**Background**

Anglers who fish from boats with multiplier sea reels often find the standard handle too small to wind a heavy fish. They want a counterweighted power handle: one large knob, held in the whole hand, on a crank that replaces the reel's own. We expect to sell 600 a year as an accessory.

**Goals**

- Crank radius of 55 to 75 mm.
- Knob 40 to 55 mm across, with 18 mm of room for a gloved finger between it and the crank.
- The knob spins freely under load, with no more than 0.2 mm of end play.
- The short side cancels at least two thirds of the knob side's static moment, so the crank doesn't drop when released.
- A flat place for a round badge at least 18 mm across.
- Knob and wearing parts can be changed with hand tools.

**Constraints**

- Drive shaft: 8 mm diameter with two flats 5 mm apart. Play across the flats is at most 0.1 mm. The reel's own nut clamps the handle.
- The nut retainer's M3 lock screw goes into the handle. Seen from outside, with the short end to the right and the flats level, it lies 11.5 mm right of the drive axis and 2.5 mm below it.
- Nothing may stand behind the seating face within 25 mm of the drive axis. Further out, 8 mm is free.
- Nothing may sweep beyond 100 mm from the drive axis.
- Mass: 190 g at most.
- No permanent set from 100 N at the knob in any direction in the plane of winding, or from a 60 N outward pull when a 3 kg rod and reel is snatched up by the knob.
- Salt spray, wet hands, fresh-water rinsing.
- Making cost: 45 euros at most, tooling included.
- Maker: a small metalworking firm with lathes, mills, grinding, sheet cutting, a press brake and welding. Outside suppliers do casting, forging, moulding, heat treatment and surface finishing, and stock standard parts.

# The design

## What the hand does to the crank

I set the crank radius at 65 mm. A hard wind of 100 N then puts 100 × 65 = 6.5 N m into the drive shaft. A 75 mm crank would raise that by 15% and, with the same knob, sweep 98.5 mm of the 100 mm allowed.

The knob stands well outside the arm, so the same 100 N also twists the arm. Pushed along the arm, it bends the arm flatwise. These two cases and the 60 N pull size the arm.

## A flat arm with a stepped end

The arm is one plate, widest (about 20 mm) near the drive and tapering to 13 mm ends. Its knob end steps 4 mm toward the reel. The grip's middle is 37.7 mm above the knob end's face, so the lever to the arm's mid-plane near the drive is 37.7 − 4 + 1.5 = 35.2 mm. A straight arm would have 39.2 mm. The screw behind the knob end reaches 6.75 mm past the seating face, within the 8 mm available.

The weakest section in torsion is at the larger lightening hole on the knob side. Its torsion constant is about 87 mm⁴, so the shear is 3,520 × 3.04 / 87 = 123 MPa, or 213 MPa equivalent.

| Choice | Option | Result |
|---|---|---|
| Arm | **Titanium grade 4, 3.04 mm** | 27 g; yield at least 480 MPa |
| | Titanium grade 2, same size | 27 g, and takes tighter bends; yield at least 275 MPa, below the 330 MPa that the drive slot may see |
| | Stainless 316, same size | 48 g, handle 189 g; annealed yield about 205 MPa, below 213 |
| | Aluminium 6061-T6, same size | 16 g; yield about 240 MPa leaves little over 213, and a worn slot corrodes against the steel drive shaft |
| Knob body | **Aluminium with five ports** | 50 g |
| | Aluminium without ports | 23 g more: handle 191 g, balance down to 60% |
| Knob support | **Two ball bearings** | Low friction; replaceable |
| | Plain bushes | Cheaper, but at a friction of 0.15 the outer one drags 0.15 × 107 N × 3 mm = 48 N mm |
| Weight | **Stainless 316** | 67 g |
| | Aluminium, same size | 22 g: balance about 28% |
| | Tungsten alloy | Smaller, but dear for the cost limit |

The drive slot is 8.05 × 5.05 mm with sharp corners, so the flats bear right out to their ends. The retainer's M3 thread is in the arm itself.

## Holding a knob on one end of a shaft

The knob shaft is a cantilever. A 6.98 mm spigot locates it in a 7 mm reamed hole, and its 12 mm foot sits on the arm. An M5 screw from behind clamps it. The spigot is 2.7 mm long in a 3.04 mm plate, so the screw clamps the plate and doesn't bottom on the spigot.

At 100 N the foot sees 100 × 37.7 = 3,770 N mm. Keeping the whole foot in contact takes about 3,770 / 2.07 mm = 1.8 kN, where 2.07 mm is the core radius of the contact ring. Tightening to 3 N m gives about 3 / (0.2 × 0.005) = 3 kN. A riveted pin would be cheaper but couldn't be retightened or changed.

The shaft is 8 mm at the inner bearing and tapers to 6 mm at the outer one. Bending at the shoulder is 100 × 26 = 2,600 N mm, which gives 52 MPa on 8 mm. A 6 mm journal would see 124 MPa before any allowance for the corner.

## Free spin without squeezed balls

Both bearings are 12 mm outside and sit against a land in the knob's bore. The load acts 1.5 mm beyond the middle of the outer bearing, which takes about 107 N in a 100 N wind.

A push runs through the inner bearing to the shaft's shoulder. A pull runs through the outer bearing and a shim to the knob screw's head. That head seats on the shaft's end, 0.1 mm clear of the shim, so tightening never loads the balls. Shims of 0.3 to 0.9 mm take up the scatter in the stack.

## A knob for the whole hand

The knob is a flattened ball, 47 mm across and 35 mm long with its neck. The 16 mm neck and the 11.7 mm gap below it leave 20 mm for a finger before the fillet into the ball begins. The gap also lets a 10 mm spanner reach two flats on the shaft.

Five 10.5 mm ports save mass and drain rinse water, though with the knob facing up the dish keeps about 1.8 mm over the outer bearing. Ten countersunk dimples round the rim give wet fingers a hold. The dish sinks the screw head 5.7 mm below the front rim.

## Balancing at a shorter radius

The weight is 27 mm across and 16 mm tall, at 55 mm radius. With its screw and badge, that side is 69 g × 55 mm = 3,800 g mm. The knob side is 72 g × 65 mm = 4,700 g mm, or about 4,900 with the arm's own imbalance. That cancels about 78%, and leaves about 1,100 g mm, or 11 N mm, to the reel's gear drag. Whether that holds it must be tried on the reel.

## Making 600 a year without dies

The cost limit rules out stamping and casting dies at this number.

| Piece | Material | Process | What it asks of the shape |
|---|---|---|---|
| Arm | Titanium grade 4 | Laser cut, bent, reamed, tapped, broached, tumbled | One thickness; 10 mm inside bends, just over three thicknesses; the hole 1 mm from the bend is drilled afterwards |
| Knob | Aluminium 6061-T6 | Turned from both ends, milled, drilled, polished, anodised | Seats bored 12.025 mm, closing to 12.01 mm under a 15 µm layer; ports clear of the neck |
| Knob shaft | Stainless 316 | Turned in two set-ups, flats milled, tumbled, passivated | Clearance taken off the journals; room for the tap beyond each screw |
| Counterweight | Stainless 316 | Turned in two set-ups, polished, passivated | Flat seat, blind thread, broken edges |
| Bearings, 6 × 12 × 4 and 8 × 12 × 3.5 | Stainless | Bought | Shielded |
| Shim; M4 × 8 and two M5 × 8 button screws | Stainless | Bought | Standard sizes |
| Badge, 21 mm | Domed polyurethane label | Bought | 21.5 mm recess, 0.8 mm deep |

## Assembly from the arm outward

1. Fit the shaft and weight to the arm and tighten their rear screws to 3 N m with removable threadlocker.
2. Degrease the recess and stick in the badge.
3. Slide on the greased inner bearing, then the knob, the greased outer bearing and the shim.
4. Fit the knob screw, check spin and end play, change the shim if needed, then lock the screw.

## Check against the brief

| Target | Verdict |
|---|---|
| Crank radius 55–75 mm | Met: 65 mm |
| Knob 40–55 mm; finger room 18 mm | Met: 47 mm; 20 mm |
| Free spin, end play up to 0.2 mm | Spin met: at a ball bearing's friction of about 0.0015, the outer one drags 0.0015 × 107 N × 3 mm = 0.5 N mm. End play to be tested: 0.1 mm at the shim plus the bearings' own play, trimmed with a thicker shim |
| Balance at least two thirds | Met: about 78% |
| Badge at least 18 mm | Met: 21 mm |
| Hand-tool service | Met: hex keys and a 10 mm spanner |
| Shaft fit, play up to 0.1 mm | Met: 0.05 mm on a nominal shaft |
| Retainer screw | Met: M3 at the given place |
| Room behind | Met: 6.75 mm of 8 mm; the step starts 29 mm out |
| Sweep 100 mm | Met: 88.5 mm |
| Mass 190 g | Met: about 168 g |
| 100 N in the winding plane | To be tested: at least 330 MPa at the drive slot if the nut's friction carries nothing, and an estimated peak of 255 MPa in the rest of the arm, against 480 MPa |
| 60 N pull | To be tested: 60 × 50 / 20.2 mm³ = 149 MPa nominal at the hole; estimated peak 215 MPa against 480 MPa; the outer bearing's thrust capacity is open |
| Salt water | To be tested, once the water over the outer bearing is dealt with |
| Cost 45 euros | Not costed; sheet and bar work, standard bearings and no dies serve it, but work, bought parts, finishing and tooling must be priced before release |

The weak spots come from my own choices and are still open:

- **Arm at 100 N.** A push along the arm has an estimated peak of 255 MPa against 480 MPa. Grade 2, at 275 MPa, would leave only a small reserve. The four lightening holes save only 1.5 g and make the weakest section in torsion.
- **Drive slot.** If the nut's friction carries nothing, pressure at the ends of the flats reaches 3 × 6,500 / (2 × 3.04 × 3.12²) = 330 MPa. In grade 2, at 275 MPa, the slot could bed in locally. Grade 4 needs wider bends, but yields at 480 MPa or more. The sum spreads the load over half of each flat; the 0.05 mm of play gathers it nearer the ends, so the true peak, and the share that the nut's friction carries, must be worked out. The arm must still pass the 100 N test before release.
- **Outer bearing.** Its thrust capacity is estimated at 60 to 120 N, so the pull may use all of it. I need the supplier's figure, and a larger bearing if that leaves no reserve.
- **Corrosion.** The bearings are the pieces most exposed to rust, so they slip out for replacement. Shields don't keep out the water standing in the dish: the outer bearing must get contact seals, or the dish a lower drain.

design.py (build123d, millimetres) builds the pieces and their assembly, and ends with product, the parts list, where each made piece names the folder of its shop programs. Its other words: bodies: what moves as one, the first standing still; joins: how the copies of a body hold; joints: a tree, each at 0 in the pose drawn; order: each copy with the way it comes from, and how far; show: about six seconds of the product at work; stands: false if it is held, hung or bolted down; mounted: what a wall, door or bench holds; part_of: the larger machine; yearly: how many are made in a year; spec: the ratings, loads, sizes and flows of such a product.

FILE: design.py
"""Counterweighted power handle for a fishing reel."""
from math import acos, atan2, cos, dist, radians, sin, tan

from build123d import *


# Crank: x runs from the knob to the weight, z away from the reel
CRANK_R = 65
WEIGHT_R = 55

# Arm
ARM_MATERIAL = "titanium grade 4"
ARM_T = 3.04  # stock sheet
END_R = 6.5
UPPER_EDGE = [(-53, 5), (-40, 7.5), (8, 10.5)]
LOWER_CORNER = (-25, -11.5)
WAIST_R, CORNER_R = 15, 80
JOG, JOG_X, BEND_R = 4, -32, 10  # the knob end steps toward the reel
JOG_ANGLE = 22
SLOT_D, SLOT_W = 8.05, 5.05  # fits the reel's 8 x 5 drive shaft, with sharp corners
HOLE_CHAMFER = 0.3
LIGHTENING_HOLES = [(-26, -3.5, 5), (-15, -4, 6.8), (20, 2, 6.8), (30, 1.5, 5)]  # x, y, diameter
RETAINER_AT, RETAINER_THREAD = (11.5, -2.5), 3  # M3 lock screw of the reel's nut retainer
END_HOLES, END_HOLE_D = [(-CRANK_R, 0, -JOG), (WEIGHT_R, 0, 0)], 7  # H7, for the spigots of shaft and weight

# Bought parts
BEARING_D = 12
FRONT_BEARING = dict(bore=6, width=4, ring_d=7.7, race_d=8.6, shield_d=10)  # miniature ball bearing MR126
NECK_BEARING = dict(bore=8, width=3.5, ring_d=9, race_d=9.8, shield_d=11)  # miniature ball bearing MR128
SHIELD_SINK, RACE_SINK, BEARING_PLAY, BEARING_EDGE = 0.3, 0.7, 0.02, 0.15
SHIM_D, SHIM_T = 8, 0.5  # under the knob screw's head, picked or stacked from 0.3 to 0.9 to set the end play
KNOB_SCREW = dict(d=4, length=8, head_d=7.6, head_h=2.2, key=2.5)  # ISO 7380
REAR_SCREW = dict(d=5, length=8, head_d=9.5, head_h=2.75, key=3)  # ISO 7380, tightened to 3 N m

# Knob
KNOB_D = 47
KNOB_L = 35
FRONT_R, BACK_R = 9, 11
BACK_ANGLE, NECK_D, NECK_R = 30, 16, 4
DISH_DEPTH, DISH_ANGLE, LIP_R = 8.5, 52, 1
ANODISE_UM = 15  # half of the layer grows outward, so a bore closes by as much
SEAT_D = BEARING_D + 0.01 + ANODISE_UM / 1000  # the middle of H7 once it is anodised: the greased bearings slip in, and come out for service
LAND_D = 11
PORTS, PORT_D, PORT_CIRCLE_R = 5, 10.5, 14
DIMPLES, DIMPLE_D = 10, 6.4  # countersunk at 90 degrees evenly round the rim
CREST_R, EQUATOR, DISH_FLOOR = KNOB_D / 2 - FRONT_R, KNOB_L - FRONT_R, KNOB_L - DISH_DEPTH
DRILL_POINT = 118
EDGE = 0.2

# Knob shaft
TURNED_STEEL = "stainless steel 316"  # bright bar, for the weight too
SLIP = 0.02  # off the journals and spigots
SPIGOT_D, SPIGOT_L = END_HOLE_D - SLIP, 2.7  # ends inside the arm, so that the rear screw clamps
KNOB_GAP = 11.7  # from the arm to the neck
POST_D, POST_L = 12, 11
FLATS_AF, FLATS_L = 9.9, 6  # a 10 mm spanner holds the shaft against either screw
ROOT_R = 0.1  # within the neck bearing's corner
NECK_JOURNAL_L, TAPER_L = 4.5, 12
END_PLAY = 0.1  # the knob screw seats on the shaft, clear of the shim
SHAFT_L = KNOB_GAP + DISH_FLOOR + SHIM_T + END_PLAY
FRONT_TAP = dict(d=KNOB_SCREW["d"], pitch=0.7, thread=10.5, drill=3.3, depth=12)  # the tap's lead lies past the screw
REAR_TAP = dict(d=REAR_SCREW["d"], pitch=0.8, thread=10.5, drill=4.2, depth=12)  # likewise

# Counterweight and badge
WEIGHT_D, WEIGHT_H, WEIGHT_CHAMFER = 27, 16, 2.5
WEIGHT_BACK_CHAMFER = 2
RECESS_D = 21.5
RECESS_DEPTH = 0.8
BADGE_D, BADGE_H, BADGE_EDGE_H, BADGE_EDGE_R = 21, 2, 1.3, 1  # a resin dome on self-adhesive film

LEAN, ROLL, SLOT_HEIGHT = 20, -0.4, 11.7
KNOB_TURN = 88

UPRIGHT = (Align.CENTER, Align.CENTER, Align.MIN)


def point_length(d):
    return d / 2 / tan(radians(DRILL_POINT / 2))


def tangent_point(x, r, corner, side):
    """Where an edge from the corner meets the round end centred at x."""
    angle = atan2(corner[1], corner[0] - x) + side * acos(r / dist(corner, (x, 0)))
    return x + r * cos(angle), r * sin(angle)


def arm_outline(stretch=0):
    """The arm from the front; the flat blank is longer beyond the bends by the stretch."""
    knob_x = -CRANK_R - stretch
    upper = [(x - stretch * (x < JOG_X), y) for x, y in UPPER_EDGE]
    with BuildSketch() as outline:
        with BuildLine():
            top = Polyline(tangent_point(knob_x, END_R, upper[0], 1), *upper, tangent_point(WEIGHT_R, END_R, upper[-1], -1))
            bottom = Polyline(tangent_point(WEIGHT_R, END_R, LOWER_CORNER, 1), LOWER_CORNER, tangent_point(knob_x, END_R, LOWER_CORNER, -1))
            ThreePointArc(top @ 1, (WEIGHT_R + END_R, 0), bottom @ 0)
            ThreePointArc(bottom @ 1, (knob_x - END_R, 0), top @ 0)
        make_face()
        for corner, radius in zip([*upper, LOWER_CORNER], (WAIST_R, WAIST_R, CORNER_R, CORNER_R)):
            fillet(outline.vertices().sort_by_distance(corner)[0], radius)
    return outline.sketch


def drive_slot(stock=0):
    with BuildSketch() as slot:
        Circle(SLOT_D / 2 - stock)
        Rectangle(2 * SLOT_D, SLOT_W - 2 * stock, mode=Mode.INTERSECT)
    return slot.sketch


def make_arm():
    run, lag = JOG / tan(radians(JOG_ANGLE)), ARM_T * tan(radians(JOG_ANGLE / 2))
    left, right = -CRANK_R - 2 * END_R, WEIGHT_R + 2 * END_R
    front = [(right, 0), (JOG_X, 0), (JOG_X - run, -JOG), (left, -JOG)]
    back = [(x + lag, z - ARM_T) for x, z in front]
    with BuildPart() as arm:
        with BuildSketch(Plane.XZ) as side:
            Polygon(*front, *back[::-1], align=None)
            for corner, radius in ((front[1], BEND_R + ARM_T), (front[2], BEND_R), (back[1], BEND_R), (back[2], BEND_R + ARM_T)):
                fillet(side.vertices().sort_by_distance(corner)[0], radius)
        extrude(amount=right, both=True)
        extrude(arm_outline(), amount=-JOG - ARM_T, mode=Mode.INTERSECT)
        with BuildSketch():
            add(drive_slot())
        extrude(amount=-ARM_T, mode=Mode.SUBTRACT)
        for x, y, d in LIGHTENING_HOLES:
            with Locations((x, y)):
                CounterSinkHole(d / 2, d / 2 + HOLE_CHAMFER, counter_sink_angle=90)
        with Locations(RETAINER_AT):
            Hole(RETAINER_THREAD / 2)
        with Locations(*END_HOLES):
            CounterSinkHole(END_HOLE_D / 2, END_HOLE_D / 2 + HOLE_CHAMFER, counter_sink_angle=90)
    return arm.part


def knob_section():
    """Half section of the turned knob: x is the radius, y the height above the neck's end."""
    rim, neck, seat, land = KNOB_D / 2, NECK_D / 2, SEAT_D / 2, LAND_D / 2
    land_foot, land_top = NECK_BEARING["width"], DISH_FLOOR - FRONT_BEARING["width"]
    with BuildSketch() as section:
        with BuildLine():
            CenterArc((CREST_R, EQUATOR), FRONT_R, 0, 90)
            lip = CenterArc((CREST_R, KNOB_L - LIP_R), LIP_R, 90, DISH_ANGLE)
            dish = PolarLine(lip @ 1, ((lip @ 1).Y - DISH_FLOOR) / sin(radians(DISH_ANGLE)), 180 + DISH_ANGLE)
            back = CenterArc((rim - BACK_R, EQUATOR), BACK_R, BACK_ANGLE - 90, 90 - BACK_ANGLE)
            cone = PolarLine(back @ 0, ((back @ 0).X - neck) / cos(radians(BACK_ANGLE)), 180 + BACK_ANGLE)
            Polyline(dish @ 1, (seat, DISH_FLOOR), (seat, land_top), (land, land_top),
                     (land, land_foot), (seat, land_foot), (seat, 0), (neck, 0), cone @ 1)
        make_face()
        fillet(section.vertices().sort_by_distance(cone @ 1)[0], NECK_R)
        for corner in ((seat, DISH_FLOOR), (seat, 0), (neck, 0)):
            chamfer(section.vertices().sort_by_distance(corner)[0], EDGE)
    return section.sketch


def dimple_planes():
    """On the knob's rim, with z pointing outward."""
    ways = [Vector(1, 0, 0).rotate(Axis.Z, 360 * k / DIMPLES) for k in range(DIMPLES)]
    return [Plane(way * KNOB_D / 2 + Vector(0, 0, EQUATOR), x_dir=(0, 0, 1), z_dir=way) for way in ways]


def tapped_hole(d, pitch, thread, drill, depth):
    """A blind thread that goes down from z = 0, with the drilled hole and its point below it."""
    with BuildPart() as hole:
        with BuildSketch(Plane.XZ):
            Polygon((0, 0), (0, -depth - point_length(drill)), (drill / 2, -depth), (drill / 2, -thread), (d / 2, -thread), (d / 2, 0), align=None)
        revolve(axis=Axis.Z)
    return hole.part


def make_knob():
    with BuildPart() as knob:
        with BuildSketch(Plane.XZ):
            add(knob_section())
        revolve(axis=Axis.Z)
        with BuildSketch():
            with PolarLocations(PORT_CIRCLE_R, PORTS):
                Circle(PORT_D / 2)
        extrude(amount=KNOB_L, mode=Mode.SUBTRACT)
        with Locations(*dimple_planes()):
            Cone(0, DIMPLE_D / 2, DIMPLE_D / 2, align=(Align.CENTER, Align.CENTER, Align.MAX), mode=Mode.SUBTRACT)
    return knob.part


def root(turned, z):
    """The inside corner of the shoulder at that height."""
    return turned.edges().filter_by(GeomType.CIRCLE).filter_by_position(Axis.Z, z - 0.01, z + 0.01).sort_by(SortBy.RADIUS)[0]


def shaft_section():
    """Spigot, post, shoulder, and a journal for each bearing with a taper between them."""
    spigot, post, shoulder = SPIGOT_D / 2, POST_D / 2, NECK_BEARING["ring_d"] / 2
    neck, front = ((bearing["bore"] - SLIP) / 2 for bearing in (NECK_BEARING, FRONT_BEARING))
    taper = KNOB_GAP + NECK_JOURNAL_L
    with BuildSketch() as section:
        Polygon((0, -SPIGOT_L), (spigot, -SPIGOT_L), (spigot, 0), (post, 0), (post, POST_L), (shoulder, POST_L), (shoulder, KNOB_GAP),
                (neck, KNOB_GAP), (neck, taper), (front, taper + TAPER_L), (front, SHAFT_L), (0, SHAFT_L), align=None)
        for corner in ((spigot, -SPIGOT_L), (post, 0), (post, POST_L), (front, SHAFT_L)):
            chamfer(section.vertices().sort_by_distance(corner)[0], EDGE)
    return section.sketch


def make_knob_shaft():
    with BuildPart() as shaft:
        with BuildSketch(Plane.XZ):
            add(shaft_section())
        revolve(axis=Axis.Z)
        fillet([root(shaft, z) for z in (0, POST_L, KNOB_GAP)], ROOT_R)
        with BuildSketch(Plane.XY.offset(POST_L)):
            Rectangle(2 * POST_D, 2 * POST_D)
            Rectangle(2 * POST_D, FLATS_AF, mode=Mode.SUBTRACT)
        extrude(amount=-FLATS_L, mode=Mode.SUBTRACT)
        add(Pos(0, 0, SHAFT_L) * tapped_hole(**FRONT_TAP), mode=Mode.SUBTRACT)
        add(Pos(0, 0, -SPIGOT_L) * Rot(180, 0, 0) * tapped_hole(**REAR_TAP), mode=Mode.SUBTRACT)
    return shaft.part


def weight_section():
    spigot, side = SPIGOT_D / 2, WEIGHT_D / 2
    with BuildSketch() as section:
        Polygon((0, -SPIGOT_L), (spigot, -SPIGOT_L), (spigot, 0), (side, 0), (side, WEIGHT_H), (0, WEIGHT_H), align=None)
        for corner, size in (((spigot, -SPIGOT_L), EDGE), ((side, 0), WEIGHT_BACK_CHAMFER), ((side, WEIGHT_H), WEIGHT_CHAMFER)):
            chamfer(section.vertices().sort_by_distance(corner)[0], size)
    return section.sketch


def make_counterweight():
    with BuildPart() as weight:
        with BuildSketch(Plane.XZ):
            add(weight_section())
        revolve(axis=Axis.Z)
        fillet(root(weight, 0), EDGE)
        with Locations((0, 0, WEIGHT_H)):
            Hole(RECESS_D / 2, RECESS_DEPTH)
        add(Pos(0, 0, -SPIGOT_L) * Rot(180, 0, 0) * tapped_hole(**REAR_TAP), mode=Mode.SUBTRACT)
    return weight.part


def make_badge():
    with BuildPart() as badge:
        with BuildSketch(Plane.XZ) as section:
            with BuildLine():
                dome = TangentArc((0, BADGE_H), (BADGE_D / 2, BADGE_EDGE_H), tangent=(1, 0))
                Polyline(dome @ 1, (BADGE_D / 2, 0), (0, 0), dome @ 0)
            make_face()
            fillet(section.vertices().sort_by_distance(dome @ 1)[0], BADGE_EDGE_R)
        revolve(axis=Axis.Z)
    return badge.part


def make_ring(bore, outside, width):
    with BuildPart() as ring:
        Cylinder(outside / 2, width, align=UPRIGHT)
        Hole(bore / 2)
    return ring.part


def make_bearing_inner_ring(bearing, gap=0):
    """Stepped at both ends for the lips of the shields."""
    width = bearing["width"]
    with BuildPart() as ring:
        add(make_ring(bearing["bore"], bearing["ring_d"] + 2 * gap, width))
        chamfer(ring.edges().filter_by(GeomType.CIRCLE).sort_by(SortBy.RADIUS)[:2], BEARING_EDGE)
        add(Pos(0, 0, RACE_SINK - gap) * make_ring(bearing["bore"], bearing["race_d"] + 2 * gap, width - 2 * (RACE_SINK - gap)))
    return ring.part


def make_bearing_outer_ring(bearing):
    # The balls and the two shields, which lie below the ring's faces, are one solid with it
    width = bearing["width"]
    with BuildPart() as ring:
        add(make_ring(bearing["shield_d"], BEARING_D, width))
        chamfer(ring.edges().filter_by(GeomType.CIRCLE).sort_by(SortBy.RADIUS)[-2:], BEARING_EDGE)
        add(Pos(0, 0, SHIELD_SINK) * make_ring(bearing["ring_d"], bearing["shield_d"], width - 2 * SHIELD_SINK))
        add(make_bearing_inner_ring(bearing, BEARING_PLAY), mode=Mode.SUBTRACT)
    return ring.part


def make_button_screw(d, length, head_d, head_h, key):
    with BuildPart() as screw:
        with BuildSketch(Plane.XZ):
            with BuildLine():
                body = Polyline((0.65 * key, head_h), (0, head_h), (0, -length), (0.4 * d, -length), (d / 2, 0.1 * d - length), (d / 2, 0), (head_d / 2, 0), (head_d / 2, 0.15 * head_h))
                RadiusArc(body @ 1, body @ 0, -0.55 * head_d)
            make_face()
        revolve(axis=Axis.Z)
        with BuildSketch(Plane.XY.offset(head_h)):
            RegularPolygon(key / 2, 6, major_radius=False)
        extrude(amount=-0.6 * head_h, mode=Mode.SUBTRACT)
    return screw.part


POSE = Pos(0, 0, SLOT_HEIGHT) * Rot(0, ROLL, 0) * Rot(90 - LEAN, 0, 0)
KNOB_END, WEIGHT_END = (POSE * Pos(*hole) for hole in END_HOLES)
KNOB_SEAT = KNOB_END * Pos(0, 0, KNOB_GAP)
FRONT_SEAT = KNOB_SEAT * Pos(0, 0, DISH_FLOOR - FRONT_BEARING["width"])
BEHIND = Pos(0, 0, -ARM_T) * Rot(180, 0, 0)

if __name__ == "__main__":
    rear_screw = make_button_screw(**REAR_SCREW)
    assembly = Compound(children=[
        POSE * make_arm(),  # Arm-1
        KNOB_END * make_knob_shaft(),  # Knob shaft-1
        KNOB_SEAT * make_bearing_inner_ring(NECK_BEARING),  # Neck bearing inner ring-1
        KNOB_SEAT * make_bearing_outer_ring(NECK_BEARING),  # Neck bearing outer ring-1
        FRONT_SEAT * make_bearing_inner_ring(FRONT_BEARING),  # Bearing inner ring-1
        FRONT_SEAT * make_bearing_outer_ring(FRONT_BEARING),  # Bearing outer ring-1
        KNOB_SEAT * Pos(0, 0, DISH_FLOOR) * make_ring(FRONT_BEARING["bore"], SHIM_D, SHIM_T),  # Shim-1
        KNOB_SEAT * Rot(0, 0, KNOB_TURN) * make_knob(),  # Knob-1
        KNOB_END * Pos(0, 0, SHAFT_L) * make_button_screw(**KNOB_SCREW),  # Knob screw-1
        WEIGHT_END * make_counterweight(),  # Counterweight-1
        WEIGHT_END * Pos(0, 0, WEIGHT_H - RECESS_DEPTH) * make_badge(),  # Badge-1
        *[end * BEHIND * rear_screw for end in (KNOB_END, WEIGHT_END)],  # Rear screw
    ])

OUT, ALONG = Plane(POSE).z_dir, Plane(POSE).y_dir  # away from the reel, and the way the hand winds
GRIP = (KNOB_SEAT * Pos(0, 0, EQUATOR)).position
RING = {"material": "stainless steel 420", "finish": "stainless steel"}
MR126 = {"bought": "stainless ball bearing MR126ZZ 6 x 12 x 4", **RING}
MR128 = {"bought": "stainless ball bearing MR128ZZ 8 x 12 x 3.5", **RING}
CRANK = ["Arm-1", "Knob shaft-1", "Neck bearing inner ring-1", "Bearing inner ring-1", "Shim-1", "Knob screw-1", "Counterweight-1", "Badge-1", "Rear screw-1", "Rear screw-2"]
KNOB = ["Knob-1", "Neck bearing outer ring-1", "Bearing outer ring-1"]

product = {
    "name": "Counterweighted power handle for a fishing reel",
    "yearly": 600,
    "pieces": {
        "Arm": {"folder": "arm", "material": ARM_MATERIAL, "finish": "#939087 matt titanium"},
        "Knob shaft": {"folder": "knob_shaft", "material": TURNED_STEEL, "finish": "stainless steel"},
        "Knob": {"folder": "knob", "material": "aluminium 6061-T6", "finish": "#b3204d anodised aluminium"},
        "Counterweight": {"folder": "counterweight", "material": TURNED_STEEL, "finish": "polished stainless steel"},
        "Badge": {"bought": "self-adhesive domed polyurethane label, round, 21 x 2", "material": "TPU", "grams": 0.7, "finish": "#b5a622 plastic"},
        "Bearing inner ring": MR126,
        "Bearing outer ring": MR126,
        "Neck bearing inner ring": MR128,
        "Neck bearing outer ring": MR128,
        "Shim": {"bought": "stainless shim washer 6 x 8 x 0.5", "material": "stainless steel 304", "finish": "stainless steel"},
        "Knob screw": {"bought": "ISO7380 M4x8", "finish": "stainless steel"},
        "Rear screw": {"bought": "ISO7380 M5x8", "finish": "stainless steel"},
    },
    "bodies": {"crank": CRANK, "knob": KNOB},
    "joins": [
        ["Badge-1", "Counterweight-1", "glue"],
        # Removable threadlocker on the three screws
        ["Knob screw-1", "Knob shaft-1", "glue"],
        ["Rear screw-1", "Knob shaft-1", "glue"],
        ["Rear screw-2", "Counterweight-1", "glue"],
    ],
    "joints": [
        {"name": "knob", "type": "hinge", "on": "crank", "moves": "knob", "at": KNOB_END.position, "axis": OUT},
    ],
    "order": [
        {"put": ["Arm-1"]},
        {"put": ["Knob shaft-1", "Counterweight-1"], "from": OUT, "travel": 20},
        {"put": ["Rear screw-1", "Rear screw-2"], "from": -OUT, "travel": 20},
        {"put": ["Badge-1"], "from": OUT, "travel": 10},
        {"put": ["Neck bearing inner ring-1", "Neck bearing outer ring-1"], "from": OUT, "travel": 40},
        {"put": ["Knob-1"], "from": OUT, "travel": 40},
        {"put": ["Bearing inner ring-1", "Bearing outer ring-1"], "from": OUT, "travel": 20},
        {"put": ["Shim-1"], "from": OUT, "travel": 20},
        {"put": ["Knob screw-1"], "from": OUT, "travel": 20},
    ],
    "show": [{"move": {"knob": 720}, "seconds": 4}, {"move": {"knob": 360}, "seconds": 2}],
    "part_of": "fishing reel",
    "stands": False,
    "mounted": ["Arm-1"],  # the reel's nut holds it round the slot only
    "spec": {"grams": 170, "loads": [
        {"on": "Knob-1", "newtons": 100, "way": ALONG, "at": GRIP},  # the hardest winding
        {"on": "Knob-1", "newtons": 60, "way": OUT, "at": GRIP},  # rod and reel snatched up by the knob
    ]},
}
